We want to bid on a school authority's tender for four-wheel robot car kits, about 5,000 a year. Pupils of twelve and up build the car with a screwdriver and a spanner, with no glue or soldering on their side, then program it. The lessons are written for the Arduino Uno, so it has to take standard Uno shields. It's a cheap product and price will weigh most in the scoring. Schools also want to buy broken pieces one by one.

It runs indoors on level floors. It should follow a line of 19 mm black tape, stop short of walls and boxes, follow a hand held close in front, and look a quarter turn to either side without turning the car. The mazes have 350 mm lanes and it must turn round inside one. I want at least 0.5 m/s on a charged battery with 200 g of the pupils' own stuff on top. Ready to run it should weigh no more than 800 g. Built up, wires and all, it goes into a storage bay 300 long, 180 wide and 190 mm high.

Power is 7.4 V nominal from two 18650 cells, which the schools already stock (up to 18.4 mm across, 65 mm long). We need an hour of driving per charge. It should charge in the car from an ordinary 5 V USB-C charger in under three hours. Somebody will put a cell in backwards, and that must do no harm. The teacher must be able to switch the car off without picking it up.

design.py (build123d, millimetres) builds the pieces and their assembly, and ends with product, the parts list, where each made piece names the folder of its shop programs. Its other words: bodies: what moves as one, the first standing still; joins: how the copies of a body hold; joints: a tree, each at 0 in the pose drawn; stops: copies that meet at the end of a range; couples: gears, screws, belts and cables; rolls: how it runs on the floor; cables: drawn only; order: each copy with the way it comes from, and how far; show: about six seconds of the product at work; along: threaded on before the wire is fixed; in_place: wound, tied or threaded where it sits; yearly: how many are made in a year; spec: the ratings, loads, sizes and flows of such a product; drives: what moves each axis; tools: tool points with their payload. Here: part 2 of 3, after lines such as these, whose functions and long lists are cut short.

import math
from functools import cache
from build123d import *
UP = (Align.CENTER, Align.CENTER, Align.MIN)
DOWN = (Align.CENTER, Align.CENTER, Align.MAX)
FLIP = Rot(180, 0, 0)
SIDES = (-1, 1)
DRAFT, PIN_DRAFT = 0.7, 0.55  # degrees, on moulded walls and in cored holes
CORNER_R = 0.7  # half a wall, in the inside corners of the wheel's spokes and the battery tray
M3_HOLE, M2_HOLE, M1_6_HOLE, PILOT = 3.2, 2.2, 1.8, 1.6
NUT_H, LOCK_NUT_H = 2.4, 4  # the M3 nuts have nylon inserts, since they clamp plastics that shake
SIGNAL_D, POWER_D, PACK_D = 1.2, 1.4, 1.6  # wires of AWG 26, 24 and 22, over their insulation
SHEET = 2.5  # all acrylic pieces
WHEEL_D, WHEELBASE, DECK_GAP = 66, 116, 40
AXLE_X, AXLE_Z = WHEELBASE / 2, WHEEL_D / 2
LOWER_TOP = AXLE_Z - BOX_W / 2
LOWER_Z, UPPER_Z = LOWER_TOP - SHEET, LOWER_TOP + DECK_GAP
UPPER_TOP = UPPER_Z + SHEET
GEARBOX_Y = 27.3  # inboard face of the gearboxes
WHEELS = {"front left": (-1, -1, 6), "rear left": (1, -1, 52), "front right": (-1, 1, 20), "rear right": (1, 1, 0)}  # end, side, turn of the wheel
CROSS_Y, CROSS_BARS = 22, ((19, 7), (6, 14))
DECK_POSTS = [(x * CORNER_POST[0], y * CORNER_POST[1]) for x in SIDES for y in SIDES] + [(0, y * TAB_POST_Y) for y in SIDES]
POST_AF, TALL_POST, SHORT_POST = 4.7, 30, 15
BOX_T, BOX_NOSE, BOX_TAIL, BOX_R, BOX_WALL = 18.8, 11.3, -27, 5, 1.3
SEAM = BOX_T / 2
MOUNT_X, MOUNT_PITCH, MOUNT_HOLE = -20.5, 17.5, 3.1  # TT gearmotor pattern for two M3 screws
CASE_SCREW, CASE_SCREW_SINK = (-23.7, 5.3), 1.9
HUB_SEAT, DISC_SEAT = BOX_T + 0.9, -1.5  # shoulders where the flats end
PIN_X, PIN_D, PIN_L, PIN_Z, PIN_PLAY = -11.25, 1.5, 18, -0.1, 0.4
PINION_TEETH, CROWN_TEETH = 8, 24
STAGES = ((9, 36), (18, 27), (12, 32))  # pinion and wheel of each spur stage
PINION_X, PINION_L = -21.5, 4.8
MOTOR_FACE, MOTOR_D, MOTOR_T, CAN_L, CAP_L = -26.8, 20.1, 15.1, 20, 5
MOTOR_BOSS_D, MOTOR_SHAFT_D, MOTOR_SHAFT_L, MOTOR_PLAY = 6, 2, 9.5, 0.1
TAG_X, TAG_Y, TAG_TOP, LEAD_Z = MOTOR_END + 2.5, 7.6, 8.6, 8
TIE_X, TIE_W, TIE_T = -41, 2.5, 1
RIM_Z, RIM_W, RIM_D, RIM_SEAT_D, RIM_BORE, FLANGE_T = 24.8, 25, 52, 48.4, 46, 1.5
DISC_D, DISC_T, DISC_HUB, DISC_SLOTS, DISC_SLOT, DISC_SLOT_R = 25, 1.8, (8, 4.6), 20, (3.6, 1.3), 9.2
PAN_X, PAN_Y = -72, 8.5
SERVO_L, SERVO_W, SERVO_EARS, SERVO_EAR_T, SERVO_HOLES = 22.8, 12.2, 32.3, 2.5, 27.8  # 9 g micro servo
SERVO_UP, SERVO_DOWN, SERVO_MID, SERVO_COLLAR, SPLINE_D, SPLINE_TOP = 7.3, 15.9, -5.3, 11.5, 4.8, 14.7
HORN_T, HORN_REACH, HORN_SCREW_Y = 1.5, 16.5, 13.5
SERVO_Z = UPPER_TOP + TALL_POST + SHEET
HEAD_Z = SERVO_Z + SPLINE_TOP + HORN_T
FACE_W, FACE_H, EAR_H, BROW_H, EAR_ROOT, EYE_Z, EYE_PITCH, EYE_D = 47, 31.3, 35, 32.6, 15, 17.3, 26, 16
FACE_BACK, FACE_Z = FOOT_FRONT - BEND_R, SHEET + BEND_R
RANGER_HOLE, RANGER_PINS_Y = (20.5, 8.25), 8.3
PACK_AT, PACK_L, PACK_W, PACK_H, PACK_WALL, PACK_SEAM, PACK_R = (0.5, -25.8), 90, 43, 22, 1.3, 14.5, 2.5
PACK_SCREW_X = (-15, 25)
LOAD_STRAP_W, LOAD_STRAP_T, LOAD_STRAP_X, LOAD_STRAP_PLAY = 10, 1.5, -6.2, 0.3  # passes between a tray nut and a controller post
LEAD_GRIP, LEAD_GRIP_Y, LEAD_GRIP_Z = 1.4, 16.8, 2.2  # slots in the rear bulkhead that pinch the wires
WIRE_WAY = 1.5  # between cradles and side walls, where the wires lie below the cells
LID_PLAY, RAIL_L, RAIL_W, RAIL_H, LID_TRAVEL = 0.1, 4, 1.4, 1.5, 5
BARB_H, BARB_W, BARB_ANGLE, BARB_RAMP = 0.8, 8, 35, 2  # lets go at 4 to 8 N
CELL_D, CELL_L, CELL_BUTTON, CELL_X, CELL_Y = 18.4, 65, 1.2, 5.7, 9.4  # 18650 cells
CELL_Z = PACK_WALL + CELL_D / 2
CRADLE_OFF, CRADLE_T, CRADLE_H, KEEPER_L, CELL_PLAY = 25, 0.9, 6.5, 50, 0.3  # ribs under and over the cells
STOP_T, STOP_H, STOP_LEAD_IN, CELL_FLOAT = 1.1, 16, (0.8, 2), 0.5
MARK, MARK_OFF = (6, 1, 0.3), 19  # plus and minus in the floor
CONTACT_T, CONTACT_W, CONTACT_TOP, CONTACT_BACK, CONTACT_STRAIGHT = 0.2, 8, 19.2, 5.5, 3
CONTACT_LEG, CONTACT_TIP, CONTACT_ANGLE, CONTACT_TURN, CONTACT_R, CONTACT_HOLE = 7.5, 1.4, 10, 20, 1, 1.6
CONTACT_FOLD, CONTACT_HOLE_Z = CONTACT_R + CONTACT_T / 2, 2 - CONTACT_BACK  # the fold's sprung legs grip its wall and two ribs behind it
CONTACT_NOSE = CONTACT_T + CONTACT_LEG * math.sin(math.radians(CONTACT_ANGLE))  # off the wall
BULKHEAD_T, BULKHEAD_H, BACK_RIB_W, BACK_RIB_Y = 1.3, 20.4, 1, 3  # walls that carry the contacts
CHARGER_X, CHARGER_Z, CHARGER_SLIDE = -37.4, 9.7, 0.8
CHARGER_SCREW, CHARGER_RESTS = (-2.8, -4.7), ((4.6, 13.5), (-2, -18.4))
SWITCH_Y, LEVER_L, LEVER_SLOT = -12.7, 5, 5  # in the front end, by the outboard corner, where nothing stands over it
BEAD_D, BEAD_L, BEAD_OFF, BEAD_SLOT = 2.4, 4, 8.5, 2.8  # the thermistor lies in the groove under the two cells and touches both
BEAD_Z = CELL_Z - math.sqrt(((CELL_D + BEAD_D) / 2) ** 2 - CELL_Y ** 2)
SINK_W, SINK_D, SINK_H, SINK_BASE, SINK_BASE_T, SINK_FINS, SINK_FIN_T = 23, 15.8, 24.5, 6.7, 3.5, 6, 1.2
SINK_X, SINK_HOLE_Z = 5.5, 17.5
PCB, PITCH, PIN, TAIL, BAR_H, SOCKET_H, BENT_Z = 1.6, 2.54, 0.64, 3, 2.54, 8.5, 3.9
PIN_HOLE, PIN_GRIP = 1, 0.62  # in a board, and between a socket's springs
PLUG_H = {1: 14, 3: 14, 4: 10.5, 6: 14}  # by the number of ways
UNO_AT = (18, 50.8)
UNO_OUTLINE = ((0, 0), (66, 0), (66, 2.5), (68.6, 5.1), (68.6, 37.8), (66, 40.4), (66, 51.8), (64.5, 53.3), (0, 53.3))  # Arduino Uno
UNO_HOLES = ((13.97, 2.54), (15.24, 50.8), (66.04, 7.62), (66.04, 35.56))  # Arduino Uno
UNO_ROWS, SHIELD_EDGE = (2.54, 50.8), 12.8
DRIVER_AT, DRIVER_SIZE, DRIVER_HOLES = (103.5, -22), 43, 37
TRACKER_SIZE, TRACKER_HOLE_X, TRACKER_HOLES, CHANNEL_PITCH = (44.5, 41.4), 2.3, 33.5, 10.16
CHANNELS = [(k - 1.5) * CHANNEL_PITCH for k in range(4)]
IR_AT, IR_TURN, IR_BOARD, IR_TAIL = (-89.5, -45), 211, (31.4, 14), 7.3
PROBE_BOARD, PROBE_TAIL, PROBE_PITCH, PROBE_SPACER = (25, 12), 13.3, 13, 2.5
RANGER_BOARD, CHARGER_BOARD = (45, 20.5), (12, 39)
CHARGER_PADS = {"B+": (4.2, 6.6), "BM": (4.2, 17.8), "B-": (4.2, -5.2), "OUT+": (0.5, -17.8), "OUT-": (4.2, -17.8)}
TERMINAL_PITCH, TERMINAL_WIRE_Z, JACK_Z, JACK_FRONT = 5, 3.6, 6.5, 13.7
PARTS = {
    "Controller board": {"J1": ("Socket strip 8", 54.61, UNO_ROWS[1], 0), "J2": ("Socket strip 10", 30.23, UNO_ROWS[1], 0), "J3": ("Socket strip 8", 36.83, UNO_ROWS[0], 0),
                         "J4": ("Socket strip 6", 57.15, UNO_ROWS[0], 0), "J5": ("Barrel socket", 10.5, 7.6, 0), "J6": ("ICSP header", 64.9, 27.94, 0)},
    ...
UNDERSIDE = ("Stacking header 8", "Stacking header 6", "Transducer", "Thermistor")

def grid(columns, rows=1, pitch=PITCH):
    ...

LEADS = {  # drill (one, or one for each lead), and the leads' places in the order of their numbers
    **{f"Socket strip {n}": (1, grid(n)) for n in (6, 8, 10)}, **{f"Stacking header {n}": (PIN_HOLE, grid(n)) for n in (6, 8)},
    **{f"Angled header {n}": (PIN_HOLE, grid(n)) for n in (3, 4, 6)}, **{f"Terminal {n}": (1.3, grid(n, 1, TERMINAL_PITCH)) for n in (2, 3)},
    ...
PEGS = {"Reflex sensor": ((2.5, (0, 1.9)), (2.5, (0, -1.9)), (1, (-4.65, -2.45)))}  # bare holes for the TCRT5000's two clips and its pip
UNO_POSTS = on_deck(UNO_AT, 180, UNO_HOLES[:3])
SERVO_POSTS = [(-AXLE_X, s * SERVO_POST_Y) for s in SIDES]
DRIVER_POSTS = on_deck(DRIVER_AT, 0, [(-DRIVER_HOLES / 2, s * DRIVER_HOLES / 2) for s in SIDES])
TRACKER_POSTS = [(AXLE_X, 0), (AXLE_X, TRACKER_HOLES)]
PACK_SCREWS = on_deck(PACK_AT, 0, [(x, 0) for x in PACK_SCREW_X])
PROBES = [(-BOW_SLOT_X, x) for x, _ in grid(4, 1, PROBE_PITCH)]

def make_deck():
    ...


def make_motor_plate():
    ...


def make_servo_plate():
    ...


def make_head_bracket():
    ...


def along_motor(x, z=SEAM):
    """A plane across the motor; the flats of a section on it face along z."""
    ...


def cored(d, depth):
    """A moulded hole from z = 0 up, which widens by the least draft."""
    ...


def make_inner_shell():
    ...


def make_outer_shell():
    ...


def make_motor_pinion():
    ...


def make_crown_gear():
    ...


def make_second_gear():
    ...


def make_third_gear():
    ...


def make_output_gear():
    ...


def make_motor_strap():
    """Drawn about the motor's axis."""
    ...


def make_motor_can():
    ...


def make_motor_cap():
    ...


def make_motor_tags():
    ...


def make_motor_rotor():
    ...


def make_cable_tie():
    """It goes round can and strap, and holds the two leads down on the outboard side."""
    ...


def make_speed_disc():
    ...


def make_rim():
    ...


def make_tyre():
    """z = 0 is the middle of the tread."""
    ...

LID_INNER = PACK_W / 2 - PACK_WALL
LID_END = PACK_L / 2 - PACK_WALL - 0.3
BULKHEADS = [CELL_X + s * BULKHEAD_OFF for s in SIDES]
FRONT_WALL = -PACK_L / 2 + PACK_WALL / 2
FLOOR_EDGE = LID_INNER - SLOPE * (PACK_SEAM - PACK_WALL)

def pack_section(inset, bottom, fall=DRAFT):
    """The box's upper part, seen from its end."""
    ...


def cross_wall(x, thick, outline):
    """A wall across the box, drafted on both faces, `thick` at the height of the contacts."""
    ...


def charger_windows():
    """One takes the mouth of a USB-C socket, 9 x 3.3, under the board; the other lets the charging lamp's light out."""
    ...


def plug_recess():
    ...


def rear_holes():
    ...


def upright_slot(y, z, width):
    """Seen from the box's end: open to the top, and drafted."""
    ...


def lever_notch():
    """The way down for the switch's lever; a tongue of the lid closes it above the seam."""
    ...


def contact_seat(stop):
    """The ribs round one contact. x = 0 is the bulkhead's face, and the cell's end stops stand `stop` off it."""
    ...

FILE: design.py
def make_battery_tray():
    seam = Plane.XY.offset(PACK_SEAM)
    with BuildSketch() as inside_lid:
        add(pack_section(PACK_WALL + LID_PLAY, PACK_SEAM + RAIL_H + 2 * LID_PLAY))
        Rectangle(2 * (LID_INNER - RAIL_W - LID_PLAY), PACK_H - 4, align=(Align.CENTER, Align.MIN))  # the lid's rails pass beside this
        Rectangle(PACK_W - 1.5, PACK_SEAM, align=(Align.CENTER, Align.MIN))
    with BuildPart() as tray:
        with BuildSketch(seam):
            RectangleRounded(PACK_L, PACK_W, 0.8)
        extrude(amount=-PACK_SEAM, taper=DRAFT)
        fillet(tray.edges().group_by(Axis.Z)[0], 0.6)
        with BuildSketch(seam):
            Rectangle(PACK_L - 2 * PACK_WALL, PACK_W - 2 * PACK_WALL)
        extrude(amount=PACK_WALL - PACK_SEAM, taper=DRAFT, mode=Mode.SUBTRACT)
        with BuildSketch(mode=Mode.PRIVATE) as rear_wall:
            add(inside_lid.sketch)
            for s in SIDES:  # the wires are pushed down into these slots, which take their pull
                add(upright_slot(s * LEAD_GRIP_Y, LEAD_GRIP_Z, LEAD_GRIP), mode=Mode.SUBTRACT)
        with BuildSketch(mode=Mode.PRIVATE) as front_wall:  # the wires pass beside it
            Trapezoid(2 * (LID_INNER - RAIL_W - 1), BULKHEAD_H, 90 - DRAFT, align=(Align.CENTER, Align.MIN))
            add(upright_slot(0, BEAD_Z - BEAD_D / 2, BEAD_SLOT), mode=Mode.SUBTRACT)
        for x, outline in zip(BULKHEADS, (front_wall.sketch, rear_wall.sketch)):
            add(cross_wall(x, BULKHEAD_T, outline))
        at_floor = [e for e in tray.edges() if abs(e.bounding_box().min.Z - PACK_WALL) < 0.01]
        fillet([e for e in at_floor if e.center().Z < PACK_WALL + 0.01 or abs(e.center().Y) > FLOOR_EDGE], CORNER_R)  # round the floor and up the side walls
        for x, outline in ((FRONT_WALL, inside_lid.sketch), (-FRONT_WALL, pack_section(0, PACK_SEAM))):  # end walls
            with BuildPart() as end:
                with BuildSketch(seam):
                    with Locations((x, 0)):
                        Rectangle(PACK_WALL, PACK_W)
                extrude(amount=PACK_H - PACK_SEAM, taper=DRAFT)
                extrude(Plane.YZ * outline, PACK_L, both=True, mode=Mode.INTERSECT)
                with BuildSketch(seam):
                    RectangleRounded(PACK_L, PACK_W, 0.8)
                extrude(amount=PACK_H, taper=DRAFT, mode=Mode.INTERSECT)
        for end, x in zip(SIDES, BULKHEADS):
            for s in SIDES:
                plus = s != end
                with Locations(Pos(x - end * BULKHEAD_T / 2, s * CELL_Y) * Rot(0, 0, 90 + 90 * end)):
                    add(contact_seat(CONTACT_NOSE + (CELL_BUTTON if plus else -CELL_FLOAT)))
                with Locations((x, s * CELL_Y, CONTACT_TOP)):  # notch that locates the contact
                    Box(2 * BULKHEAD_T, CONTACT_W + CELL_PLAY, PACK_H, align=UP, mode=Mode.SUBTRACT)
                with Locations((CELL_X + end * MARK_OFF, s * CELL_Y, PACK_WALL)), PolarLocations(0, 2 if plus else 1, 90, 180):
                    Box(*MARK, align=DOWN, mode=Mode.SUBTRACT)
        with BuildSketch(mode=Mode.PRIVATE) as cradle:
            Trapezoid(2 * (FLOOR_EDGE - WIRE_WAY), CRADLE_H, 90 - DRAFT, align=(Align.CENTER, Align.MIN))
            with Locations([(s * CELL_Y, CELL_Z) for s in SIDES]):
                Circle(CELL_D / 2 + CELL_PLAY / 2, mode=Mode.SUBTRACT)
                Rectangle(CELL_D / 2, CELL_D + 1, mode=Mode.SUBTRACT)
            with Locations((0, CRADLE_H - 1)):
                Rectangle(2 * CELL_Y, 1, align=(Align.CENTER, Align.MIN), mode=Mode.SUBTRACT)
        for s in SIDES:
            add(cross_wall(CELL_X + s * CRADLE_OFF, CRADLE_T - 0.2, cradle.sketch))
        with Locations((CHARGER_X + CHARGER_SCREW[0], CHARGER_SCREW[1], 0.9)):
            Cone(2.3, 2.1, CHARGER_Z - 0.9, align=UP)
        with BuildSketch(Plane.XY.offset(0.9)), Locations((FRONT_WALL, CHARGER_SCREW[1])):  # ties that post to both walls, against the plug's push
            Rectangle(BULKHEADS[0] - FRONT_WALL, CRADLE_T + 0.1, align=(Align.MIN, Align.CENTER))
        extrude(amount=CHARGER_Z / 2, taper=DRAFT)
        with Locations((CHARGER_X + CHARGER_SCREW[0], CHARGER_SCREW[1], CHARGER_Z - 6)):
            add(cored(PILOT - 0.05, 6), mode=Mode.SUBTRACT)
        with Locations([(CHARGER_X + x, y, 0.9) for x, y in CHARGER_RESTS]):
            Cone(1, 0.8, CHARGER_Z - 0.9, align=UP)
        with Locations([(x, 0) for x in PACK_SCREW_X]):
            Cylinder(M3_HOLE / 2, PACK_WALL, align=UP, mode=Mode.SUBTRACT)
        extrude(charger_windows(), PACK_WALL, both=True, mode=Mode.SUBTRACT)
        extrude(plug_recess(), PACK_WALL, dir=(-1, 0, 0), mode=Mode.SUBTRACT)
        add(lever_notch(), mode=Mode.SUBTRACT)
        extrude(rear_holes(), PACK_WALL, both=True, mode=Mode.SUBTRACT)
    return tray.part


def make_battery_lid():
    bottom = PACK_SEAM + LID_PLAY
    ceiling = PACK_H - PACK_WALL
    with BuildPart() as lid:
        with BuildSketch(Plane.YZ.offset(-PACK_L / 2)):
            add(pack_section(0, bottom))
            add(pack_section(PACK_WALL, bottom), mode=Mode.SUBTRACT)
        extrude(amount=PACK_L / 2 + LID_END)
        with Locations([(x, s * (LID_INNER - RAIL_W / 2 + 0.1), bottom) for x in ((RAIL_L - PACK_L) / 2, LID_END - RAIL_L / 2) for s in SIDES]):
            Box(RAIL_L, RAIL_W + 0.2, RAIL_H, align=UP)
        with Locations([(CELL_X, s * CELL_Y, ceiling) for s in SIDES]):  # keepers over the cells
            Box(KEEPER_L, CRADLE_T, ceiling - PACK_WALL - CELL_D - CELL_PLAY, align=DOWN)
        with BuildSketch(Plane.XZ):  # barb that clicks in behind the tray's front wall
            with Locations((FRONT_WALL + PACK_WALL / 2, ceiling)):
                run = BARB_H / math.tan(math.radians(BARB_ANGLE))
                Polygon((-0.2, 0), (run - 0.2, -BARB_H), (run + BARB_RAMP, 0), align=None)
        extrude(amount=BARB_W / 2, both=True)
        with BuildSketch(Plane.XY.offset(ceiling)), Locations((-PACK_L / 2, SWITCH_Y)):  # tongue over the switch's lever
            Rectangle(2 * PACK_WALL, LEVER_SLOT - LID_PLAY)
        extrude(amount=bottom - ceiling, taper=DRAFT)
        split(bisect_by=Plane.YZ.offset(-PACK_L / 2))
    return lid.part


def make_cell_contact():
    """A clip over the wall's top, which is z = 0; its spring leg leans to +x."""
    r, bend = CONTACT_FOLD, CONTACT_R + CONTACT_T / 2
    with BuildPart() as contact:
        with BuildSketch(Plane.XZ):
            with BuildLine():
                back = Line((-r, -CONTACT_BACK), (-r, 0))
                over = JernArc(back @ 1, back % 1, r, -180)
                grip = PolarLine(over @ 1, CONTACT_STRAIGHT, -90)
                knee = JernArc(grip @ 1, grip % 1, bend, CONTACT_ANGLE)
                leg = PolarLine(knee @ 1, CONTACT_LEG, CONTACT_ANGLE - 90)
                nose = JernArc(leg @ 1, leg % 1, bend, -CONTACT_TURN)
                PolarLine(nose @ 1, CONTACT_TIP, CONTACT_ANGLE - CONTACT_TURN - 90)
            trace(line_width=CONTACT_T)
        extrude(amount=CONTACT_W / 2, both=True)
        with Locations(Plane.YZ.offset(-r)), Locations((0, CONTACT_HOLE_Z)):
            Cylinder(CONTACT_HOLE / 2, 2 * CONTACT_T, mode=Mode.SUBTRACT)
    return contact.part


def make_load_strap():
    """Closed round deck and battery box, without a load; z = 0 is the box's underside."""
    wide, high = PACK_W + 2 * LID_PLAY, PACK_H + SHEET
    with BuildPart() as strap:
        with BuildSketch(Plane.YZ), Locations((0, (PACK_H - SHEET) / 2)):
            RectangleRounded(wide + 2 * LOAD_STRAP_T, high + 2 * LOAD_STRAP_T, LOAD_STRAP_T)
            Rectangle(wide, high, mode=Mode.SUBTRACT)
        extrude(amount=LOAD_STRAP_W / 2, both=True)
    return strap.part


def make_cell():
    with BuildPart() as cell:
        Cylinder(CELL_D / 2, CELL_L - CELL_BUTTON, align=UP)
        chamfer(cell.edges().filter_by(GeomType.CIRCLE), 0.4)
        Cylinder(3.3, CELL_L, align=UP)
    return cell.part


# ---------------------------------------------------------------- heat sink and bare boards

def heat_sink_outline():
    pitch = (SINK_W - SINK_FIN_T) / (SINK_FINS - 1)
    with BuildSketch() as sink:
        with Locations((SINK_BASE, 0)):
            Rectangle(SINK_BASE_T, SINK_W, align=(Align.MIN, Align.CENTER))
            with GridLocations(1, pitch, 1, SINK_FINS):
                Rectangle(SINK_D - SINK_BASE, SINK_FIN_T, align=(Align.MIN, Align.CENTER))
        with GridLocations(1, SINK_W - SINK_FIN_T, 1, 2):
            Rectangle(SINK_BASE, SINK_FIN_T, align=(Align.MIN, Align.CENTER))
    return sink.sketch


def make_heat_sink():
    with BuildPart() as sink:
        extrude(heat_sink_outline(), SINK_H, dir=(0, 0, 1))
        with Locations(Plane.YZ.offset(SINK_BASE)), Locations((0, SINK_HOLE_Z)):
            Cylinder(1.5, SINK_BASE_T, align=UP, mode=Mode.SUBTRACT)  # M3
    return sink.part


def oblong(size, left=None):
    x0, y = -size[0] / 2 if left is None else left, size[1] / 2
    return ((x0, -y), (x0 + size[0], -y), (x0 + size[0], y), (x0, y))


BOARDS = {  # outline, screw holes and their diameter
    "Controller board": (UNO_OUTLINE, UNO_HOLES, M3_HOLE),
    "Shield board": ([(max(x, SHIELD_EDGE), y) for x, y in UNO_OUTLINE], UNO_HOLES[2:], M3_HOLE),
    "Driver board": (oblong((DRIVER_SIZE, DRIVER_SIZE)), grid(2, 2, DRIVER_HOLES), M3_HOLE),
    "Tracking board": (oblong(TRACKER_SIZE), [(TRACKER_HOLE_X, s * TRACKER_HOLES / 2) for s in SIDES], M3_HOLE),
    "Infrared board": (oblong(IR_BOARD, -IR_TAIL), [(0, 0)], M3_HOLE),
    "Ranger board": (oblong(RANGER_BOARD), [(x * RANGER_HOLE[0], y * RANGER_HOLE[1]) for x in SIDES for y in SIDES], M1_6_HOLE),
    "Probe board": (oblong(PROBE_BOARD, -PROBE_TAIL), [(0, 0)], M3_HOLE),
    "Charger board": (oblong(CHARGER_BOARD), [CHARGER_SCREW], M2_HOLE),
}


def seat(board, ref):
    """Where a part sits, in its board's coordinates."""
    piece, x, y, turn = PARTS[board][ref]
    return Pos(x, y, 0) * Rot(0, 0, turn) * FLIP if piece in UNDERSIDE else Pos(x, y, PCB) * Rot(0, 0, turn)


def lead_places(board, ref):
    return [tuple((seat(board, ref) * Pos(*p)).position)[:2] for p in LEADS[PARTS[board][ref][0]][1]]


def lead_drills(board, ref):
    drill, places = LEADS[PARTS[board][ref][0]]
    return drill if isinstance(drill, tuple) else [drill] * len(places)


def peg_holes(board, ref):
    return [(drill, tuple((seat(board, ref) * Pos(*p)).position)[:2]) for drill, p in PEGS.get(PARTS[board][ref][0], ())]


def bare_board(board):
    outline, holes, hole_d = BOARDS[board]
    with BuildPart() as pcb:
        with BuildSketch():
            Polygon(*outline, align=None)
            with Locations(list(holes)):
                Circle(hole_d / 2, mode=Mode.SUBTRACT)
            for ref in PARTS[board]:
                leads = [*zip(lead_drills(board, ref), lead_places(board, ref)), *peg_holes(board, ref)]
                for drill in {d for d, _ in leads}:
                    with Locations([at for d, at in leads if d == drill]):
                        Circle(drill / 2, mode=Mode.SUBTRACT)
        extrude(amount=PCB)
    return pcb.part


def make_controller_board():
    return bare_board("Controller board")


def make_shield_board():
    return bare_board("Shield board")


def make_driver_board():
    return bare_board("Driver board")


def make_tracking_board():
    return bare_board("Tracking board")


def make_infrared_board():
    return bare_board("Infrared board")


def make_ranger_board():
    return bare_board("Ranger board")


def make_probe_board():
    return bare_board("Probe board")


def make_charger_board():
    return bare_board("Charger board")


# ---------------------------------------------------------------- bought parts

def make_screw(d, length, head_d, head_h, pointed=False):
    """Pan head with a cross recess; it bears on z = 0."""
    tip, taper = (0.2, 0.8 * d) if pointed else (0.38 * d, 0.12 * d)
    with BuildPart() as screw:
        with BuildSketch(Plane.XZ):
            with BuildLine():
                shank = Polyline((0, head_h), (0, -length), (tip, -length), (d / 2, taper - length), (d / 2, 0), (head_d / 2, 0), (head_d / 2, 0.42 * head_h))
                dome = TangentArc(shank @ 1, (0.29 * head_d, head_h), tangent=(-0.15, 1))
                Line(dome @ 1, shank @ 0)
            make_face()
        revolve(axis=Axis.Z)
        with Locations((0, 0, head_h)), PolarLocations(0, 2, angular_range=180):
            Box(0.5 * head_d, 0.22 * d, 0.6 * head_h, align=DOWN, mode=Mode.SUBTRACT)
    return screw.part


def make_hexagon(af, length, thread, depth):
    """A nut, or a post with a thread in each end."""
    with BuildPart() as part:
        Cylinder(0.59 * af, length, align=UP)
        chamfer(part.edges().filter_by(GeomType.CIRCLE), 0.08 * af)
        with BuildSketch():
            RegularPolygon(af / 2, 6, major_radius=False, rotation=30)
        extrude(amount=length, mode=Mode.INTERSECT)
        with Locations((0, 0, 0), (0, 0, length - depth)):
            Cylinder(thread / 2, depth, align=UP, mode=Mode.SUBTRACT)
    return part.part


def make_lock_nut():
    """M3 with a nylon insert; it bears on z = 0."""
    with BuildPart() as nut:
        add(make_hexagon(5.5, NUT_H, 3, NUT_H))
        with Locations((0, 0, NUT_H)):
            Cone(2.6, 2.2, LOCK_NUT_H - NUT_H, align=UP)
        Cylinder(1.5, LOCK_NUT_H, align=UP, mode=Mode.SUBTRACT)
    return nut.part


def make_spacer():
    with BuildPart() as spacer:
        Cylinder(3, PROBE_SPACER, align=UP)
        Cylinder(M3_HOLE / 2, PROBE_SPACER, align=UP, mode=Mode.SUBTRACT)
    return spacer.part


def make_gear_pin():
    with BuildPart() as pin:
        Cylinder(PIN_D / 2, PIN_L, align=UP)
        chamfer(pin.edges().filter_by(GeomType.CIRCLE), 0.15)
    return pin.part


def make_servo_case():
    """The ears' underside is z = 0, the output is the z axis; the case runs to -y."""
    with BuildPart() as case:
        with Locations((0, SERVO_MID, -SERVO_DOWN)):
            Box(SERVO_W, SERVO_L, SERVO_UP + SERVO_DOWN, align=UP)
        fillet(case.edges().filter_by(Axis.Z), 0.6)
        for z in (SERVO_EAR_T + 1.5, 5.5 - SERVO_DOWN):  # seams between top, middle and floor
            with BuildSketch(Plane.XY.offset(z)), Locations((0, SERVO_MID)):
                Rectangle(SERVO_W + 1, SERVO_L + 1)
                Rectangle(SERVO_W - 0.4, SERVO_L - 0.4, mode=Mode.SUBTRACT)
            extrude(amount=0.25, mode=Mode.SUBTRACT)
        with BuildSketch(), Locations((0, SERVO_MID)):
            RectangleRounded(SERVO_W, SERVO_EARS, 1)
            with GridLocations(1, SERVO_HOLES, 1, 2):
                Circle(1.05, mode=Mode.SUBTRACT)
        extrude(amount=SERVO_EAR_T)
        with BuildSketch():
            Circle(SERVO_W / 2 - 0.3)
            with Locations((0, -SERVO_W / 2 - 0.3)):
                Circle(2.8)
        extrude(amount=SERVO_COLLAR)
        with Locations((0, 0, SERVO_COLLAR)):
            Hole(SPLINE_D / 2 + 0.05, 6)
        with Locations((0, SERVO_MID + SERVO_L / 2, 4 - SERVO_DOWN)):  # where the lead leaves
            Box(4.2, 3, 1.7, mode=Mode.SUBTRACT)
    return case.part


def make_servo_output():
    with BuildPart() as output:
        with Locations((0, 0, SPLINE_TOP)):
            Cylinder(SPLINE_D / 2, SPLINE_TOP - SERVO_COLLAR + 6, align=DOWN)
            with PolarLocations(SPLINE_D / 2, 21):
                Box(0.5, 0.3, 2.6, align=DOWN, mode=Mode.SUBTRACT)
            Hole(PILOT / 2, 5)
    return output.part


def make_servo_horn():
    with BuildPart() as horn:
        with BuildSketch(Plane.XY.offset(SPLINE_TOP)) as arms:
            Polygon(*[(s * x, s * y) for s in SIDES for x, y in ((2, -HORN_REACH), (3.3, 0), (2, HORN_REACH))], align=None)
            fillet([v for v in arms.vertices() if abs(v.Y) > 1], 1.8)
            with Locations([(0, s * (HORN_SCREW_Y - 3 * k)) for s in SIDES for k in (1, 2)]):
                Circle(0.5, mode=Mode.SUBTRACT)
            with GridLocations(1, 2 * HORN_SCREW_Y, 1, 2):  # the outer holes are drilled out for M2
                Circle(M2_HOLE / 2, mode=Mode.SUBTRACT)
        extrude(amount=HORN_T)
        with Locations((0, 0, SPLINE_TOP + HORN_T)):
            Cylinder(3.6, HORN_T + 2.6, align=DOWN)
            Hole(M2_HOLE / 2)
        with Locations((0, 0, SPLINE_TOP)):
            Cylinder(SPLINE_D / 2, 2.6, align=DOWN, mode=Mode.SUBTRACT)
    return horn.part


def add_leads(piece, side=0.5, top=0.0):
    """Square leads through the board, for the part that is being built."""
    with BuildPart() as leads:
        with Locations([(x, y, -TAIL) for x, y in LEADS[piece][1]]):
            Box(side, side, TAIL + top, align=UP)
    return leads.part


def make_header_bar(piece, height=BAR_H, hole_from=0.0, hole=PIN):
    places = LEADS[piece][1]
    xs, ys = zip(*places)
    with BuildPart() as bar:
        Box(max(xs) - min(xs) + PITCH, max(ys) - min(ys) + PITCH, height, align=UP)
        with Locations([(x, y, hole_from) for x, y in places]):
            Box(hole, hole, height, align=UP, mode=Mode.SUBTRACT)
    return bar.part


def make_header_pins(piece):
    return add_leads(piece, PIN, BAR_H + 6)


def make_bent_pins(piece):
    """Pins that rise through the bar and turn to +y."""
    with BuildPart() as pins:
        add(add_leads(piece, PIN, BENT_Z + PIN / 2))
        with Locations([(x, 0, BENT_Z) for x, _ in LEADS[piece][1]]):
            Box(PIN, 7.4, PIN, align=(Align.CENTER, Align.MIN, Align.CENTER))
    return pins.part


def make_socket_strip(piece):
    with BuildPart() as socket:
        add(make_header_bar(piece, SOCKET_H, 2, PIN_GRIP))
        add(add_leads(piece))
    return socket.part


def make_plug(ways):
    """Push-on housing for 0.64 square pins at 2.54 pitch; the wires leave along +z."""
    with BuildPart() as plug:
        Box(ways * PITCH - 0.06, PITCH - 0.06, PLUG_H[ways], align=UP)
        with GridLocations(PITCH, 1, ways, 1):
            Box(PIN_GRIP, PIN_GRIP, 6.5, align=UP, mode=Mode.SUBTRACT)
            with Locations((0, 0, PLUG_H[ways])):
                Box(1.7, 1.7, 3, align=DOWN, mode=Mode.SUBTRACT)
            with Locations((0, -PITCH / 2, PLUG_H[ways] / 2)):  # window over the contact's latch
                Box(1.4, 0.8, 2, mode=Mode.SUBTRACT)
    return plug.part


def make_jumper():
    with BuildPart() as jumper:
        Box(2 * PITCH - 0.06, PITCH - 0.06, 6, align=UP)
        with GridLocations(PITCH, 1, 2, 1):
            Box(PIN_GRIP, PIN_GRIP, 6, align=UP, mode=Mode.SUBTRACT)
    return jumper.part


def make_terminal(poles):
    """The wires enter from -y."""
    with BuildPart() as housing:
        with BuildSketch(Plane.YZ):
            Polygon((-4, 0), (3.6, 0), (3.6, 6.4), (3.2, 10), (-2.6, 10), (-4, 6.4), align=None)
        extrude(amount=poles * TERMINAL_PITCH / 2, both=True)
        with GridLocations(TERMINAL_PITCH, 1, poles, 1):
            with Locations((0, -0.8, 1.2)):
                Box(3.8, 6.4, 5, align=UP, mode=Mode.SUBTRACT)
            with Locations((0, 0, 6)):
                Cylinder(1.8, 4, align=UP, mode=Mode.SUBTRACT)
            Cylinder(0.5, 1.2, align=UP, mode=Mode.SUBTRACT)
    return housing.part


def make_terminal_clamps(poles):
    with BuildPart() as clamps:
        with GridLocations(TERMINAL_PITCH, 1, poles, 1):
            with Locations((0, -0.4, 1.2)):
                Box(3.8, 5.6, 5, align=UP)
            with Locations((0, -0.4, TERMINAL_WIRE_Z)):
                Box(2.8, 6, 3.2, mode=Mode.SUBTRACT)
            with Locations((0, 0, 6)):
                Cylinder(1.75, 2.4, align=UP)
            with Locations((0, 0, 8.4)):
                Box(4, 0.6, 1.4, mode=Mode.SUBTRACT)
            with Locations((0, 0, -TAIL)):
                Cylinder(0.5, TAIL + 1.2, align=UP)
    return clamps.part


def make_capacitor():
    with BuildPart() as can:
        Cylinder(4, 10.5, align=UP)
        fillet(can.edges().group_by(Axis.Z)[-1], 0.6)
        with Locations((0, 0, 2)):
            Torus(4.2, 0.5, mode=Mode.SUBTRACT)
        add(add_leads("Capacitor"))
    return can.part


def make_bridge_chip():
    """Multiwatt 15 body; the back of its tab is y = 0."""
    with BuildPart() as chip:
        with Locations((0, -1.6, 3.5)):
            Box(20, 3.2, 10.7, align=(Align.CENTER, Align.MAX, Align.MIN))
    return chip.part


def make_bridge_chip_metal():
    with BuildPart() as metal:
        with BuildSketch(Plane.XZ) as tab:
            with Locations((0, 3.5)):
                Rectangle(20, 17.3, align=(Align.CENTER, Align.MIN))
            chamfer(tab.vertices().group_by(Axis.Y)[-1], 2.5)
            with Locations((0, SINK_HOLE_Z)):
                Circle(1.85, mode=Mode.SUBTRACT)
        extrude(amount=1.6)
        add(add_leads("Bridge chip", 0.6, 3.5))
        for x, y in LEADS["Bridge chip"][1]:
            with Locations((x, y, 3.5)):
                Box(0.6, -y - 1, 0.5, align=(Align.CENTER, Align.MIN, Align.MAX))
        with Locations((0, -0.8, 3)):
            Box(18.4, 1.6, 1, align=UP)
    return metal.part


def make_round_trimmer():
    with BuildPart() as body:
        Cylinder(3.9, 5, align=UP)
        Box(6.4, 6.4, 1.2, align=UP)
        add(add_leads("Round trimmer"))
    return body.part


def make_trimmer_rotor(d, z, height):
    with BuildPart() as rotor:
        with Locations((0, 0, z)):
            Cylinder(d / 2, height, align=UP)
        with Locations((0, 0, z + height)), PolarLocations(0, 2, 30, 180):
            Box(0.6 * d, 0.7, 0.7, align=DOWN, mode=Mode.SUBTRACT)
    return rotor.part


def make_square_trimmer():
    with BuildPart() as body:
        Box(6.8, 6.8, 5, align=UP)
        fillet(body.edges().filter_by(Axis.Z), 0.5)
        with Locations((0, 0, 5)):
            Hole(1.6, 1.2)
        add(add_leads("Square trimmer"))
    return body.part


def make_infrared_lamp():
    """A 5 mm lamp whose leads are bent so that it looks along +y."""
    axis_z, back = 1.6, 2.6
    with BuildPart() as lamp:
        with BuildSketch(Plane.XY.offset(axis_z)):
            with BuildLine():
                side = Polyline((0, back + 8.6), (0, back), (2.9, back), (2.9, back + 1), (2.5, back + 1), (2.5, back + 6.1))
                TangentArc(side @ 1, side @ 0, tangent=(0, 1))
            make_face()
        revolve(axis=Axis((0, 0, axis_z), (0, 1, 0)))
        add(add_leads("Infrared emitter", 0.5, axis_z + 0.25))
        with Locations([(x, 0, axis_z) for x, _ in LEADS["Infrared emitter"][1]]):
            Box(0.5, back + 0.5, 0.5, align=(Align.CENTER, Align.MIN, Align.CENTER))
    return lamp.part


def make_transducer():
    with BuildPart() as can:
        Cylinder(EYE_D / 2, 12, align=UP)
        fillet(can.edges().group_by(Axis.Z)[-1], 0.6)
        with Locations((0, 0, 12)):
            Hole(EYE_D / 2 - 1.5, 1.2)
        add(add_leads("Transducer", 0.6))
    return can.part


def make_transducer_mesh():
    with BuildPart() as mesh:
        with Locations((0, 0, 10.8)):
            Cylinder(EYE_D / 2 - 1.5, 0.5, align=UP)
    return mesh.part


def make_reflex_sensor():
    with BuildPart() as sensor:
        Box(10.2, 5.8, 5.2, align=UP)
        Box(1, 5.8, 7, align=UP)
        with Locations([(s * 2.4, 0, 5.2) for s in SIDES]):
            Sphere(1.5)
        add(add_leads("Reflex sensor"))
        *clips, (_, pip) = PEGS["Reflex sensor"]
        with Locations([at for _, at in clips]):
            Box(1.5, 1.6, TAIL, align=DOWN)
        with Locations(pip):
            Cylinder(0.4, 1, align=DOWN)
    return sensor.part


def make_thermistor():
    """A bead on two leads, which rise from the board and turn to +x."""
    rise = CHARGER_Z - BEAD_Z
    with BuildPart() as thermistor:
        add(add_leads("Thermistor", 0.35, rise + 0.175))
        with Locations([(x, y, rise) for x, y in LEADS["Thermistor"][1]]):
            Box(BEAD_OFF, 0.35, 0.35, align=(Align.MIN, Align.CENTER, Align.CENTER))
        with BuildSketch(Plane.XY.offset(rise)), Locations((BEAD_OFF, 0)):
            SlotOverall(BEAD_L, BEAD_D)
            split(bisect_by=Plane.XZ)
        revolve(axis=Axis((0, 0, rise), (1, 0, 0)))
    return thermistor.part


def make_barrel_socket():
    """For a 5.5 x 2.1 plug, which enters from -x."""
    mouth = Plane((-JACK_FRONT, 0, JACK_Z), z_dir=(1, 0, 0))
    with BuildPart() as socket:
        with Locations((-JACK_FRONT, 0)):
            Box(3.5, 9, 11, align=(Align.MIN, Align.CENTER, Align.MIN))
            Box(14.3, 9, JACK_Z, align=(Align.MIN, Align.CENTER, Align.MIN))
        with Locations(mouth):
            Cylinder(4.1, 14.3, align=UP)
            Cylinder(2.75, 9.5, align=UP, mode=Mode.SUBTRACT)
        for (x, y), turn in zip(LEADS["Barrel socket"][1], (0, 0, 90)):  # flat tabs: centre pin, sleeve, and the switch on its side
            with Locations((x, y, -TAIL)):
                Box(0.5, 2.4, 2 * TAIL, rotation=(0, 0, turn), align=UP)
    return socket.part


def make_barrel_plug():
    """z = 0 at the socket's mouth, the lead leaves along +z."""
    with BuildPart() as plug:
        with BuildSketch(Plane.XZ):
            Polygon((1.05, -9.5), (2.75, -9.5), (2.75, 0), (4.2, 0), (4.2, 12), (3, 14), (2.4, 21), (1.6, 21), (1.6, 17), (0, 17), (0, -1), (1.05, -1), align=None)
        revolve(axis=Axis.Z)
        with Locations([(0, 0, 15.5 + 2 * k) for k in range(3)]):
            Torus(3.1, 0.55, mode=Mode.SUBTRACT)
    return plug.part


def make_power_switch():
    """Its lever stands out to +y and slides 2 along x."""
    with BuildPart() as body:
        Box(8.6, 4.5, 4.4, align=UP)
        with Locations((0, 1.25, 2.2)):
            Box(4, 2, 1.6, mode=Mode.SUBTRACT)
        add(add_leads("Power switch", 0.4))
    return body.part


def make_switch_lever():
    with BuildPart() as lever:
        with Locations((-1, 0.3, 2.2)):
            Box(2, 2 + LEVER_L, 1.5, align=(Align.CENTER, Align.MIN, Align.CENTER))
    return lever.part


# ---------------------------------------------------------------- places

GEARBOXES = [Plane((x * AXLE_X, y * GEARBOX_Y, AXLE_Z), x_dir=(x, 0, 0), z_dir=(0, y, 0)).location for x, y, _ in WHEELS.values()]
RATIOS = [-wheel / pinion for pinion, wheel in STAGES[::-1]] + [-CROWN_TEETH / PINION_TEETH]  # from the wheel back to the motor


def train(stage, axis=Pos()):
    """The four copies of a member of the gear train, each turned so that its teeth mesh."""
    return [box * axis * Rot(0, 0, turn * math.prod(RATIOS[:stage])) for box, (*_, turn) in zip(GEARBOXES, WHEELS.values())]


ON_PIN = Pos(PIN_X, 0)
MOUNT_HOLES = [box * Pos(MOUNT_X, s * MOUNT_PITCH / 2) for box in GEARBOXES for s in SIDES]
MOTOR_PLATES = [Plane((x * (AXLE_X + MOUNT_X), y * (GEARBOX_Y + off), LOWER_Z), x_dir=(1, 0, 0), z_dir=(0, -1, 0)).location * Pos(0, 0, -SHEET / 2)
                for x, y, _ in WHEELS.values() for off in (-SHEET / 2, BOX_T + SHEET / 2)]
SERVO, HEAD, PACK = Pos(PAN_X, PAN_Y, SERVO_Z), Pos(PAN_X, PAN_Y, HEAD_Z), Pos(*PACK_AT, UPPER_TOP)
SERVO_EAR_HOLES = [SERVO * Pos(0, SERVO_MID + s * SERVO_HOLES / 2) for s in SIDES]
FOOT_HOLES = [HEAD * Pos(0, s * HORN_SCREW_Y) for s in SIDES]
LOW_BOARDS = UPPER_TOP + SHORT_POST
CONTROLLER = Pos(*UNO_AT, UPPER_TOP + TALL_POST) * Rot(0, 0, 180)
DRIVER = Pos(*DRIVER_AT, LOW_BOARDS)
RANGER = HEAD * Plane.YZ.offset(FACE_BACK).location * Pos(0, FACE_Z + EYE_Z)
RANGER_SCREWS = [RANGER * Pos(s * RANGER_HOLE[0], -s * RANGER_HOLE[1]) for s in SIDES]
CHARGER = PACK * Pos(CHARGER_X, 0, CHARGER_Z)
BOARD_PLACES = {
    "Controller board": [CONTROLLER], "Shield board": [CONTROLLER * Pos(0, 0, PCB + SOCKET_H + BAR_H)], "Driver board": [DRIVER],
    "Tracking board": [Pos(AXLE_X - TRACKER_HOLE_X, TRACKER_HOLES / 2, LOW_BOARDS)], "Infrared board": [Pos(*IR_AT, LOW_BOARDS) * Rot(0, 0, IR_TURN)],
    "Ranger board": [RANGER], "Probe board": [Pos(*at, LOWER_Z - PROBE_SPACER) * Rot(0, 180, 0) for at in PROBES], "Charger board": [CHARGER],
}
FITTED = [(board, k, ref, part[0]) for board, parts in PARTS.items() for k in range(len(BOARD_PLACES[board])) for ref, part in parts.items()]
CONTACTS = [PACK * Pos(x, s * CELL_Y, CONTACT_TOP) * Rot(0, 0, 180 * k) * Pos(BULKHEAD_T / 2 - CONTACT_R, 0) for k, x in enumerate(BULKHEADS) for s in SIDES]
CELLS = [PACK * Pos(CELL_X + s * CELL_L / 2, s * CELL_Y, CELL_Z) * Rot(0, -90 * s, 0) for s in SIDES]
TALL_POSTS, SHORT_POSTS = [*UNO_POSTS, *SERVO_POSTS], [*DRIVER_POSTS, *TRACKER_POSTS, IR_AT]


def part_at(board, ref, k=0):
    return BOARD_PLACES[board][k] * seat(board, ref)


def seats(piece):
    return [part_at(board, ref, k) for board, k, ref, name in FITTED if name == piece]


def part_number(board, ref, k=0):
    piece = PARTS[board][ref][0]
    return [f[:3] for f in FITTED if f[3] == piece].index((board, k, ref)) + 1


def shield_pin(number, row):
    """A digital pin's plug; row 0 is the signal, 1 is 5 V, 2 is ground."""
    return 1, ("Shield board", f"J{5 + number // 4}", 0), Pos((1.5 - number % 4) * PITCH, (1 - row) * PITCH, BAR_H)


def analogue_pin(number):
    return 3, ("Shield board", "J9", 0), Pos((number - 2.5) * PITCH, 0, BAR_H) * Rot(0, 0, -90)


def angled(ways, board, ref, k=0, x=0):
    return ways, (board, ref, k), Plane((x, 1.4, BENT_Z), x_dir=(1, 0, 0), z_dir=(0, 1, 0)).location


PLUGS = {  # ways, the header, and the place on it
    **{f"D{n}": shield_pin(n, 0) for n in range(2, 14)},  # D0 and D1 stay free for loading the program
    **{f"V{n}": shield_pin(n, 1) for n in (10, 12)}, **{f"G{n}": shield_pin(n, 2) for n in (10, 13)},
    "A0": analogue_pin(0), "A3": analogue_pin(3), "driver": (6, ("Driver board", "J4", 0), Pos(0, 0, BAR_H)),
    "tracker": angled(6, "Tracking board", "J2"), "infrared": angled(3, "Infrared board", "J1"), "ranger": angled(4, "Ranger board", "J1"),
    **{f"channel {k}": angled(3, "Tracking board", "J1", 0, y) for k, y in enumerate(CHANNELS)},
    **{f"probe {k}": angled(3, "Probe board", "J1", k) for k in range(len(PROBES))},
}
BARREL_PLUG = part_at("Controller board", "J5") * Plane((-JACK_FRONT, 0, JACK_Z), z_dir=(-1, 0, 0)).location


def plug_at(name):
    _, header, place = PLUGS[name]
    return part_at(*header) * place


def plugs(ways):
    return [plug_at(name) for name, plug in PLUGS.items() if plug[0] == ways]


def copies(shape, places):
    return [shape.moved(place) for place in places]


def at_height(points, z, turn=Pos()):
    return [Pos(*p, z) * turn for p in points]


if __name__ == "__main__":
    m3, m2, m1_6 = (3, 5.6, 2.4), (2, 4, 1.6), (1.6, 3.2, 1.3)  # ISO 7045: thread, head's width and height
    small_m3, tapping = (3, 4.4, 1.8), (2, 3.8, 1.66, True)
    screw = cache(lambda kind, length: make_screw(kind[0], length, *kind[1:]))

    lock_nut, m2_nut = make_lock_nut(), make_hexagon(4, 1.6, 2, 1.6)
    assembly = Compound(children=[
        *copies(make_deck(), [Pos(0, 0, LOWER_Z), Pos(0, 0, UPPER_Z)]),  # Deck
        *copies(make_hexagon(POST_AF, DECK_GAP, 3, 8), at_height(DECK_POSTS, LOWER_TOP)),  # Deck post
        *copies(screw(m3, 8), at_height(DECK_POSTS, LOWER_Z, FLIP) + at_height(DECK_POSTS, UPPER_TOP)),  # Deck screw
        *copies(make_motor_plate(), MOTOR_PLATES),  # Motor plate
        *copies(screw(m3, 30), [at * Pos(0, 0, BOX_T + SHEET) for at in MOUNT_HOLES]),  # Motor screw
        *copies(lock_nut, [at * Pos(0, 0, -SHEET) * FLIP for at in MOUNT_HOLES]),  # Motor nut
        *copies(make_inner_shell(), GEARBOXES),  # Inner shell
        *copies(make_outer_shell(), [box * Pos(0, 0, BOX_T) * FLIP for box in GEARBOXES]),  # Outer shell
        *copies(screw(tapping, 14), [box * Pos(CASE_SCREW[0], s * CASE_SCREW[1], CASE_SCREW_SINK) * FLIP for box in GEARBOXES for s in SIDES]),  # Shell screw
        *copies(make_gear_pin(), [box * Pos(PIN_X, 0, PIN_Z) for box in GEARBOXES]),  # Gear pin
        *copies(make_output_gear(), train(0)),  # Output gear
        *copies(make_third_gear(), train(1, ON_PIN)),  # Third gear
        *copies(make_second_gear(), train(2)),  # Second gear
        *copies(make_crown_gear(), train(3, ON_PIN)),  # Crown gear
        *copies(make_motor_pinion(), train(4, along_motor(PINION_X).location)),  # Motor pinion
        *copies(make_motor_rotor(), train(4, along_motor(MOTOR_FACE + MOTOR_SHAFT_L).location)),  # Motor rotor
        *copies(make_motor_can(), GEARBOXES),  # Motor can
        *copies(make_motor_cap(), GEARBOXES),  # Motor cap
        *copies(make_motor_tags(), GEARBOXES),  # Motor tags
        *copies(make_motor_strap(), [box * Pos(0, 0, SEAM) for box in GEARBOXES]),  # Motor strap
        *copies(make_cable_tie(), GEARBOXES),  # Cable tie
        *copies(make_speed_disc(), [at * Pos(0, 0, DISC_SEAT - DISC_HUB[1]) for at in train(0)]),  # Speed disc
        *copies(make_rim(), [at * Pos(0, 0, RIM_Z) for at in train(0)]),  # Rim
        *copies(make_tyre(), [at * Pos(0, 0, RIM_Z + RIM_W / 2) for at in train(0)]),  # Tyre
        *copies(make_hexagon(POST_AF, TALL_POST, 3, 8), at_height(TALL_POSTS, UPPER_TOP)),  # Tall post
        *copies(make_hexagon(POST_AF, SHORT_POST, 3, SHORT_POST), at_height(SHORT_POSTS, UPPER_TOP)),  # Short post
        *copies(screw(m3, 8), at_height(TALL_POSTS + SHORT_POSTS, UPPER_Z, FLIP) + at_height(SERVO_POSTS, SERVO_Z)),  # Post screw
        *copies(screw(m3, 8), at_height(SHORT_POSTS, LOW_BOARDS + PCB)),  # Board screw
        *copies(screw(small_m3, 8), at_height(UNO_POSTS, UPPER_TOP + TALL_POST + PCB)),  # Controller screw
        SERVO * Pos(0, 0, -SHEET) * make_servo_plate(),  # Servo plate-1
        SERVO * make_servo_case(),  # Servo case-1
        SERVO * make_servo_output(),  # Servo output-1
        SERVO * make_servo_horn(),  # Servo horn-1
        *copies(screw(m2, 8), [at * Pos(0, 0, SERVO_EAR_T) for at in SERVO_EAR_HOLES]),  # Servo screw
        *copies(m2_nut, [at * Pos(0, 0, -SHEET) * FLIP for at in SERVO_EAR_HOLES]),  # Servo nut
        HEAD * screw(tapping, 6),  # Horn screw-1
        *copies(screw(m2, 6), [at * Pos(0, 0, SHEET) for at in FOOT_HOLES]),  # Foot screw
        *copies(m2_nut, [at * Pos(0, 0, -HORN_T) * FLIP for at in FOOT_HOLES]),  # Foot nut
        HEAD * make_head_bracket(),  # Head bracket-1
        *copies(screw(m1_6, 6), [at * Pos(0, 0, -SHEET) * FLIP for at in RANGER_SCREWS]),  # Ranger screw
        *copies(make_hexagon(3.2, 1.3, 1.6, 1.3), [at * Pos(0, 0, PCB) for at in RANGER_SCREWS]),  # Ranger nut
        PACK * make_battery_tray(),  # Battery tray-1
        PACK * make_battery_lid(),  # Battery lid-1
        PACK * Pos(LOAD_STRAP_X, 0) * make_load_strap(),  # Load strap-1
        *copies(make_cell_contact(), CONTACTS),  # Cell contact
        *copies(make_cell(), CELLS),  # Cell
        *copies(screw(small_m3, 8), at_height(PACK_SCREWS, UPPER_TOP + PACK_WALL)),  # Tray screw
        *copies(lock_nut, at_height(PACK_SCREWS, UPPER_Z, FLIP)),  # Tray nut
        CHARGER * Pos(*CHARGER_SCREW, PCB) * screw(tapping, 6),  # Charger screw-1
        *copies(screw(m3, 12), at_height(PROBES, LOWER_Z - PROBE_SPACER - PCB, FLIP)),  # Probe screw
        *copies(make_spacer(), at_height(PROBES, LOWER_Z - PROBE_SPACER)),  # Probe spacer
        *copies(lock_nut, at_height(PROBES, LOWER_TOP)),  # Probe nut
        *copies(make_controller_board(), BOARD_PLACES["Controller board"]),  # Controller board
        *copies(make_shield_board(), BOARD_PLACES["Shield board"]),  # Shield board
        *copies(make_driver_board(), BOARD_PLACES["Driver board"]),  # Driver board
        *copies(make_tracking_board(), BOARD_PLACES["Tracking board"]),  # Tracking board
        *copies(make_infrared_board(), BOARD_PLACES["Infrared board"]),  # Infrared board
        *copies(make_ranger_board(), BOARD_PLACES["Ranger board"]),  # Ranger board
        *copies(make_probe_board(), BOARD_PLACES["Probe board"]),  # Probe board
        *copies(make_charger_board(), BOARD_PLACES["Charger board"]),  # Charger board
        DRIVER * Pos(SINK_X, 0, PCB) * make_heat_sink(),  # Heat sink-1
        DRIVER * Plane((SINK_X + SINK_BASE - 1.6, 0, PCB + SINK_HOLE_Z), z_dir=(-1, 0, 0)).location * screw(m3, 5),  # Sink screw-1
        *copies(make_bridge_chip(), seats("Bridge chip")),  # Bridge chip
        *copies(make_bridge_chip_metal(), seats("Bridge chip")),  # Bridge chip metal
        *copies(make_capacitor(), seats("Capacitor")),  # Capacitor
        *copies(make_terminal(2), seats("Terminal 2")),  # Terminal 2
        *copies(make_terminal_clamps(2), seats("Terminal 2")),  # Terminal 2 clamps
        *copies(make_terminal(3), seats("Terminal 3")),  # Terminal 3
        *copies(make_terminal_clamps(3), seats("Terminal 3")),  # Terminal 3 clamps
        *copies(make_socket_strip("Socket strip 6"), seats("Socket strip 6")),  # Socket strip 6
        *copies(make_socket_strip("Socket strip 8"), seats("Socket strip 8")),  # Socket strip 8
        *copies(make_socket_strip("Socket strip 10"), seats("Socket strip 10")),  # Socket strip 10
        *copies(make_header_bar("Stacking header 6"), seats("Stacking header 6")),  # Stacking header 6
        *copies(make_header_pins("Stacking header 6"), seats("Stacking header 6")),  # Stacking header 6 pins
        *copies(make_header_bar("Stacking header 8"), seats("Stacking header 8")),  # Stacking header 8
        *copies(make_header_pins("Stacking header 8"), seats("Stacking header 8")),  # Stacking header 8 pins
        *copies(make_header_bar("Digital pin block"), seats("Digital pin block")),  # Digital pin block
        *copies(make_header_pins("Digital pin block"), seats("Digital pin block")),  # Digital pin block pins
        *copies(make_header_bar("Analogue pin block"), seats("Analogue pin block")),  # Analogue pin block
        *copies(make_header_pins("Analogue pin block"), seats("Analogue pin block")),  # Analogue pin block pins
        *copies(make_header_bar("Header 2"), seats("Header 2")),  # Header 2
        *copies(make_header_pins("Header 2"), seats("Header 2")),  # Header 2 pins
        seats("Header 2")[0] * Pos(0, 0, BAR_H) * make_jumper(),  # Jumper-1
        *copies(make_header_bar("Header 6"), seats("Header 6")),  # Header 6
        *copies(make_header_pins("Header 6"), seats("Header 6")),  # Header 6 pins
        *copies(make_header_bar("ICSP header"), seats("ICSP header")),  # ICSP header
        *copies(make_header_pins("ICSP header"), seats("ICSP header")),  # ICSP header pins
        *copies(make_header_bar("Probe header"), seats("Probe header")),  # Probe header
        *copies(make_bent_pins("Probe header"), seats("Probe header")),  # Probe header pins
        *copies(make_header_bar("Angled header 3"), seats("Angled header 3")),  # Angled header 3
        *copies(make_bent_pins("Angled header 3"), seats("Angled header 3")),  # Angled header 3 pins
        *copies(make_header_bar("Angled header 4"), seats("Angled header 4")),  # Angled header 4
        *copies(make_bent_pins("Angled header 4"), seats("Angled header 4")),  # Angled header 4 pins
        *copies(make_header_bar("Angled header 6"), seats("Angled header 6")),  # Angled header 6
        *copies(make_bent_pins("Angled header 6"), seats("Angled header 6")),  # Angled header 6 pins
        *copies(make_round_trimmer(), seats("Round trimmer")),  # Round trimmer
        *copies(make_trimmer_rotor(6, 5, 2), seats("Round trimmer")),  # Round trimmer rotor
        *copies(make_square_trimmer(), seats("Square trimmer")),  # Square trimmer
        *copies(make_trimmer_rotor(3.2, 3.8, 1.2), seats("Square trimmer")),  # Square trimmer rotor
        *copies(make_infrared_lamp(), seats("Infrared emitter")),  # Infrared emitter
        *copies(make_infrared_lamp(), seats("Infrared receiver")),  # Infrared receiver
        *copies(make_transducer(), seats("Transducer")),  # Transducer
        *copies(make_transducer_mesh(), seats("Transducer")),  # Transducer mesh
        *copies(make_reflex_sensor(), seats("Reflex sensor")),  # Reflex sensor
        *copies(make_barrel_socket(), seats("Barrel socket")),  # Barrel socket
        *copies(make_power_switch(), seats("Power switch")),  # Power switch
        *copies(make_switch_lever(), seats("Power switch")),  # Power switch lever
        *copies(make_thermistor(), seats("Thermistor")),  # Thermistor
        BARREL_PLUG * make_barrel_plug(),  # Barrel plug-1
        *copies(make_plug(1), plugs(1)),  # Plug 1
        *copies(make_plug(3), plugs(3)),  # Plug 3
        *copies(make_plug(4), plugs(4)),  # Plug 4
        *copies(make_plug(6), plugs(6)),  # Plug 6
    ])


# ---------------------------------------------------------------- wiring

RED, BLACK, ORANGE, YELLOW, GREEN, BLUE, VIOLET, WHITE, GREY, BROWN = (
    f"{c} plastic" for c in ("#c8281e", "black", "#e8701a", "#f2cc1a", "#2fa878", "#1f52b8", "#6a3fb0", "white", "#55525e", "#5a3220"))


def end_of(place, body="frame"):
    """A wire's end: its body, its point, and the way out of what holds it."""
    return body, place.position, Plane(place).z_dir


def in_plug(name, way=0):
    ways = PLUGS[name][0]
    return end_of(plug_at(name) * Pos(*grid(ways)[way], PLUG_H[ways] - 2), "head" if name == "ranger" else "frame")


def in_terminal(ref, pole, level=0):
    x = LEADS[PARTS["Driver board"][ref][0]][1][pole][0]
    return end_of(part_at("Driver board", ref) * Plane((x, -0.5, TERMINAL_WIRE_Z + 0.8 * level), z_dir=(0, -1, 0)).location)


def on_charger(pad, under=False):
    return end_of(CHARGER * Pos(*CHARGER_PADS[pad]) * (FLIP if under else Pos(0, 0, PCB)))


def on_contact(k):
    return end_of(CONTACTS[k] * Plane((-CONTACT_R - CONTACT_T, 0, CONTACT_HOLE_Z), z_dir=(-1, 0, 0)).location)


def in_pack(*points):
    return [(PACK * Pos(*p)).position for p in points]


def strand(way, k, count, across=(0, 1, 0), pitch=SIGNAL_D):
    """The k-th wire of a ribbon that follows the way."""
    return [Vector(p) + Vector(across).normalized() * (k - (count - 1) / 2) * pitch for p in way]


def wire(colour, start, way, end, d=SIGNAL_D, lead=4):
    first, last = start[1] + start[2] * lead, end[1] + end[2] * lead
    points = [start[1], first, *map(Vector, way), last, end[1]] if lead else [start[1], *map(Vector, way), end[1]]
    ways = [((b - p).normalized() + (p - a).normalized()).normalized() for a, p, b in zip(points, points[1:], points[2:])]
    ways = [start[2], *([start[2], *ways[1:-1], -end[2]] if lead else ways), -end[2]]
    bodies = [start[0]] * (2 if lead else 1) + ["frame"] * (len(points) - (2 if lead else 1))
    return {"d": d, "finish": colour, "through": [[b, [round(v, 2) for v in p], [round(v, 3) for v in w]] for b, p, w in zip(bodies, points, ways)]}


RANGER_WAY = [(-68, 9, 161.5), (-45, 15, 164), (-16, 23, 165.5), (6, 33, 157), (22, 42, 141), (29, 42, 129), (18, 28, 133), (6, 20, 138), (-4, 16, 135)]
INFRARED_WAY = [(-61, -29, 83.5), (-48, -26, 90.5), (-39, -21, 105), (-34, -15, 127), (-29, -4, 142)]
SERVO_WAY = [(-67, 27, 79), (-58, 34, 73), (-35, 36.5, 70), (-5, 38, 72), (12, 43, 75), (22, 53, 78), (22, 56, 90), (13, 53, 106), (4, 47, 121), (-5, 38, 132)]
TRACKER_WAY = [(-7, 18, 143), (11, 22, 136), (34, 26, 124), (60, 28, 115.5), (86, 29, 106), (101, 28, 94), (97, 25, 85.5)]
SAG_WAY = [(-18, 11, 140), (-6, 6, 128), (10, 2, 117), (35, -2, 115), (66, -8, 128), (88, -16, 133), (94.5, -23, 122), (88.5, -28, 108)]
HIGH_WAY = [(-35, 15, 140), (-11, 16, 154), (15, 14, 155), (35, 10, 143), (50, 4, 134), (76, -8, 133)]
PROBE_RISE = [(-94, 0, 21), (-89, 3, 32), (-72, 14, 46), (-59, 22, 56), (-57.5, 22, 64), (-48, 22, 68.5), (-22, 22, 69), (-5, 21, 76)]
BARREL_WAY = [(70, 42, 95), (82, 37, 91), (80, 22, 90), (75, 2, 90), (71, -8, 87)]


def probe_wires():
    colours = [WHITE, GREY, VIOLET, BLUE, GREEN, YELLOW, ORANGE, RED, BROWN, BLACK, WHITE, GREY]
    for n, colour in enumerate(colours):
        k, way = divmod(n, 3)
        start, end = in_plug(f"probe {k}", way), in_plug(f"channel {k}", way)
        turn = (-82, 0.35 * start[1].Y + 0.65 * (n - 5.5) * 1.6, 15)
        yield wire(colour, start, [turn, (-86, (n - 5.5) * 1.3, 16.5), *strand(PROBE_RISE, n, 12, pitch=1.1)], end, 1.1, 3)


def motor_wires():
    """Red goes to the same tag of every motor, so that the two wheels of a side turn the same way; both leads pass under the tie."""
    for box, (x, y, _) in zip(GEARBOXES, WHEELS.values()):
        for pole, (colour, s) in enumerate(zip((RED, BLACK), SIDES)):
            tag = end_of(box * Plane((TAG_X, s * TAG_Y, SEAM + LEAD_Z), z_dir=(1, 0, 0)).location)
            upper = tag[1].Z > AXLE_Z
            beside = [(TIE_X + side * TIE_W / 2, TAG_Y, LEAD_Z) for side in SIDES]
            beside += [(-37.2, 8.8, 9.1), (-33, 14.5, 7.5)] if upper else [(-37.4, 7.6, 10), (-34.4, 2, 12.4), (-33.6, -8, 12.2), (-32.5, -15, 9.6)]
            rise = [(box * Pos(u, s * v, SEAM + w)).position for u, v, w in beside]
            n = 2 * pole + (x < 0)
            run = [(-20.5, y * (43 - pole * 1.6), 53.5), (-2, y * (42 - 1.6 * n), 54), (30, y * (36 - 1.6 * n), 53)] if x < 0 else [(32, y * (40 - 1.6 * n), 53)]
            run += [(50 + 2 * n, y * (26 - n), 54.5), (58 + 2 * n, y * CROSS_Y, 63)]
            if y < 0:
                loop = [(63 + 2 * n, -28, 69 + n / 2), (69 + 2 * n, -44 + n, 68 + n), (81 + n, -58 + 3 * (x < 0) - pole, 68 + 4 * (x < 0) - pole), (92 + 4 * pole, -54, 76 + 3 * (x < 0))]
                end = in_terminal("J2", pole, 1 if x < 0 else -1)
            else:
                loop = [(65 + 2 * n, 21, 70), (82 + n, 16 + 1.5 * n, 71), (92 + 4 * pole, 12, 76 + 2 * (x < 0))]
                end = in_terminal("J3", 1 - pole, 1 if x < 0 else -1)
            yield wire(colour, tag, [*rise, *run, *loop, end[1] + end[2] * 5], end, POWER_D, 0)


def along_floor(side, level):
    """In the corner between floor and side wall, clipped behind the cradles: below the cells' way in and out."""
    y, z = side * (FLOOR_EDGE - WIRE_WAY / 2), PACK_WALL + (level + 0.55) * PACK_D
    way = [(x, y, z) for x in (BULKHEADS[0] + 2, CELL_X - CRADLE_OFF, CELL_X, CELL_X + CRADLE_OFF, CELL_X + CRADLE_OFF + 2)]
    return way + [(BULKHEADS[1] + x, side * (LEAD_GRIP_Y + off), LEAD_GRIP_Z + (level + 0.55) * PACK_D) for x, off in ((-3, 1), (-1, 0), (0.8, 0))]
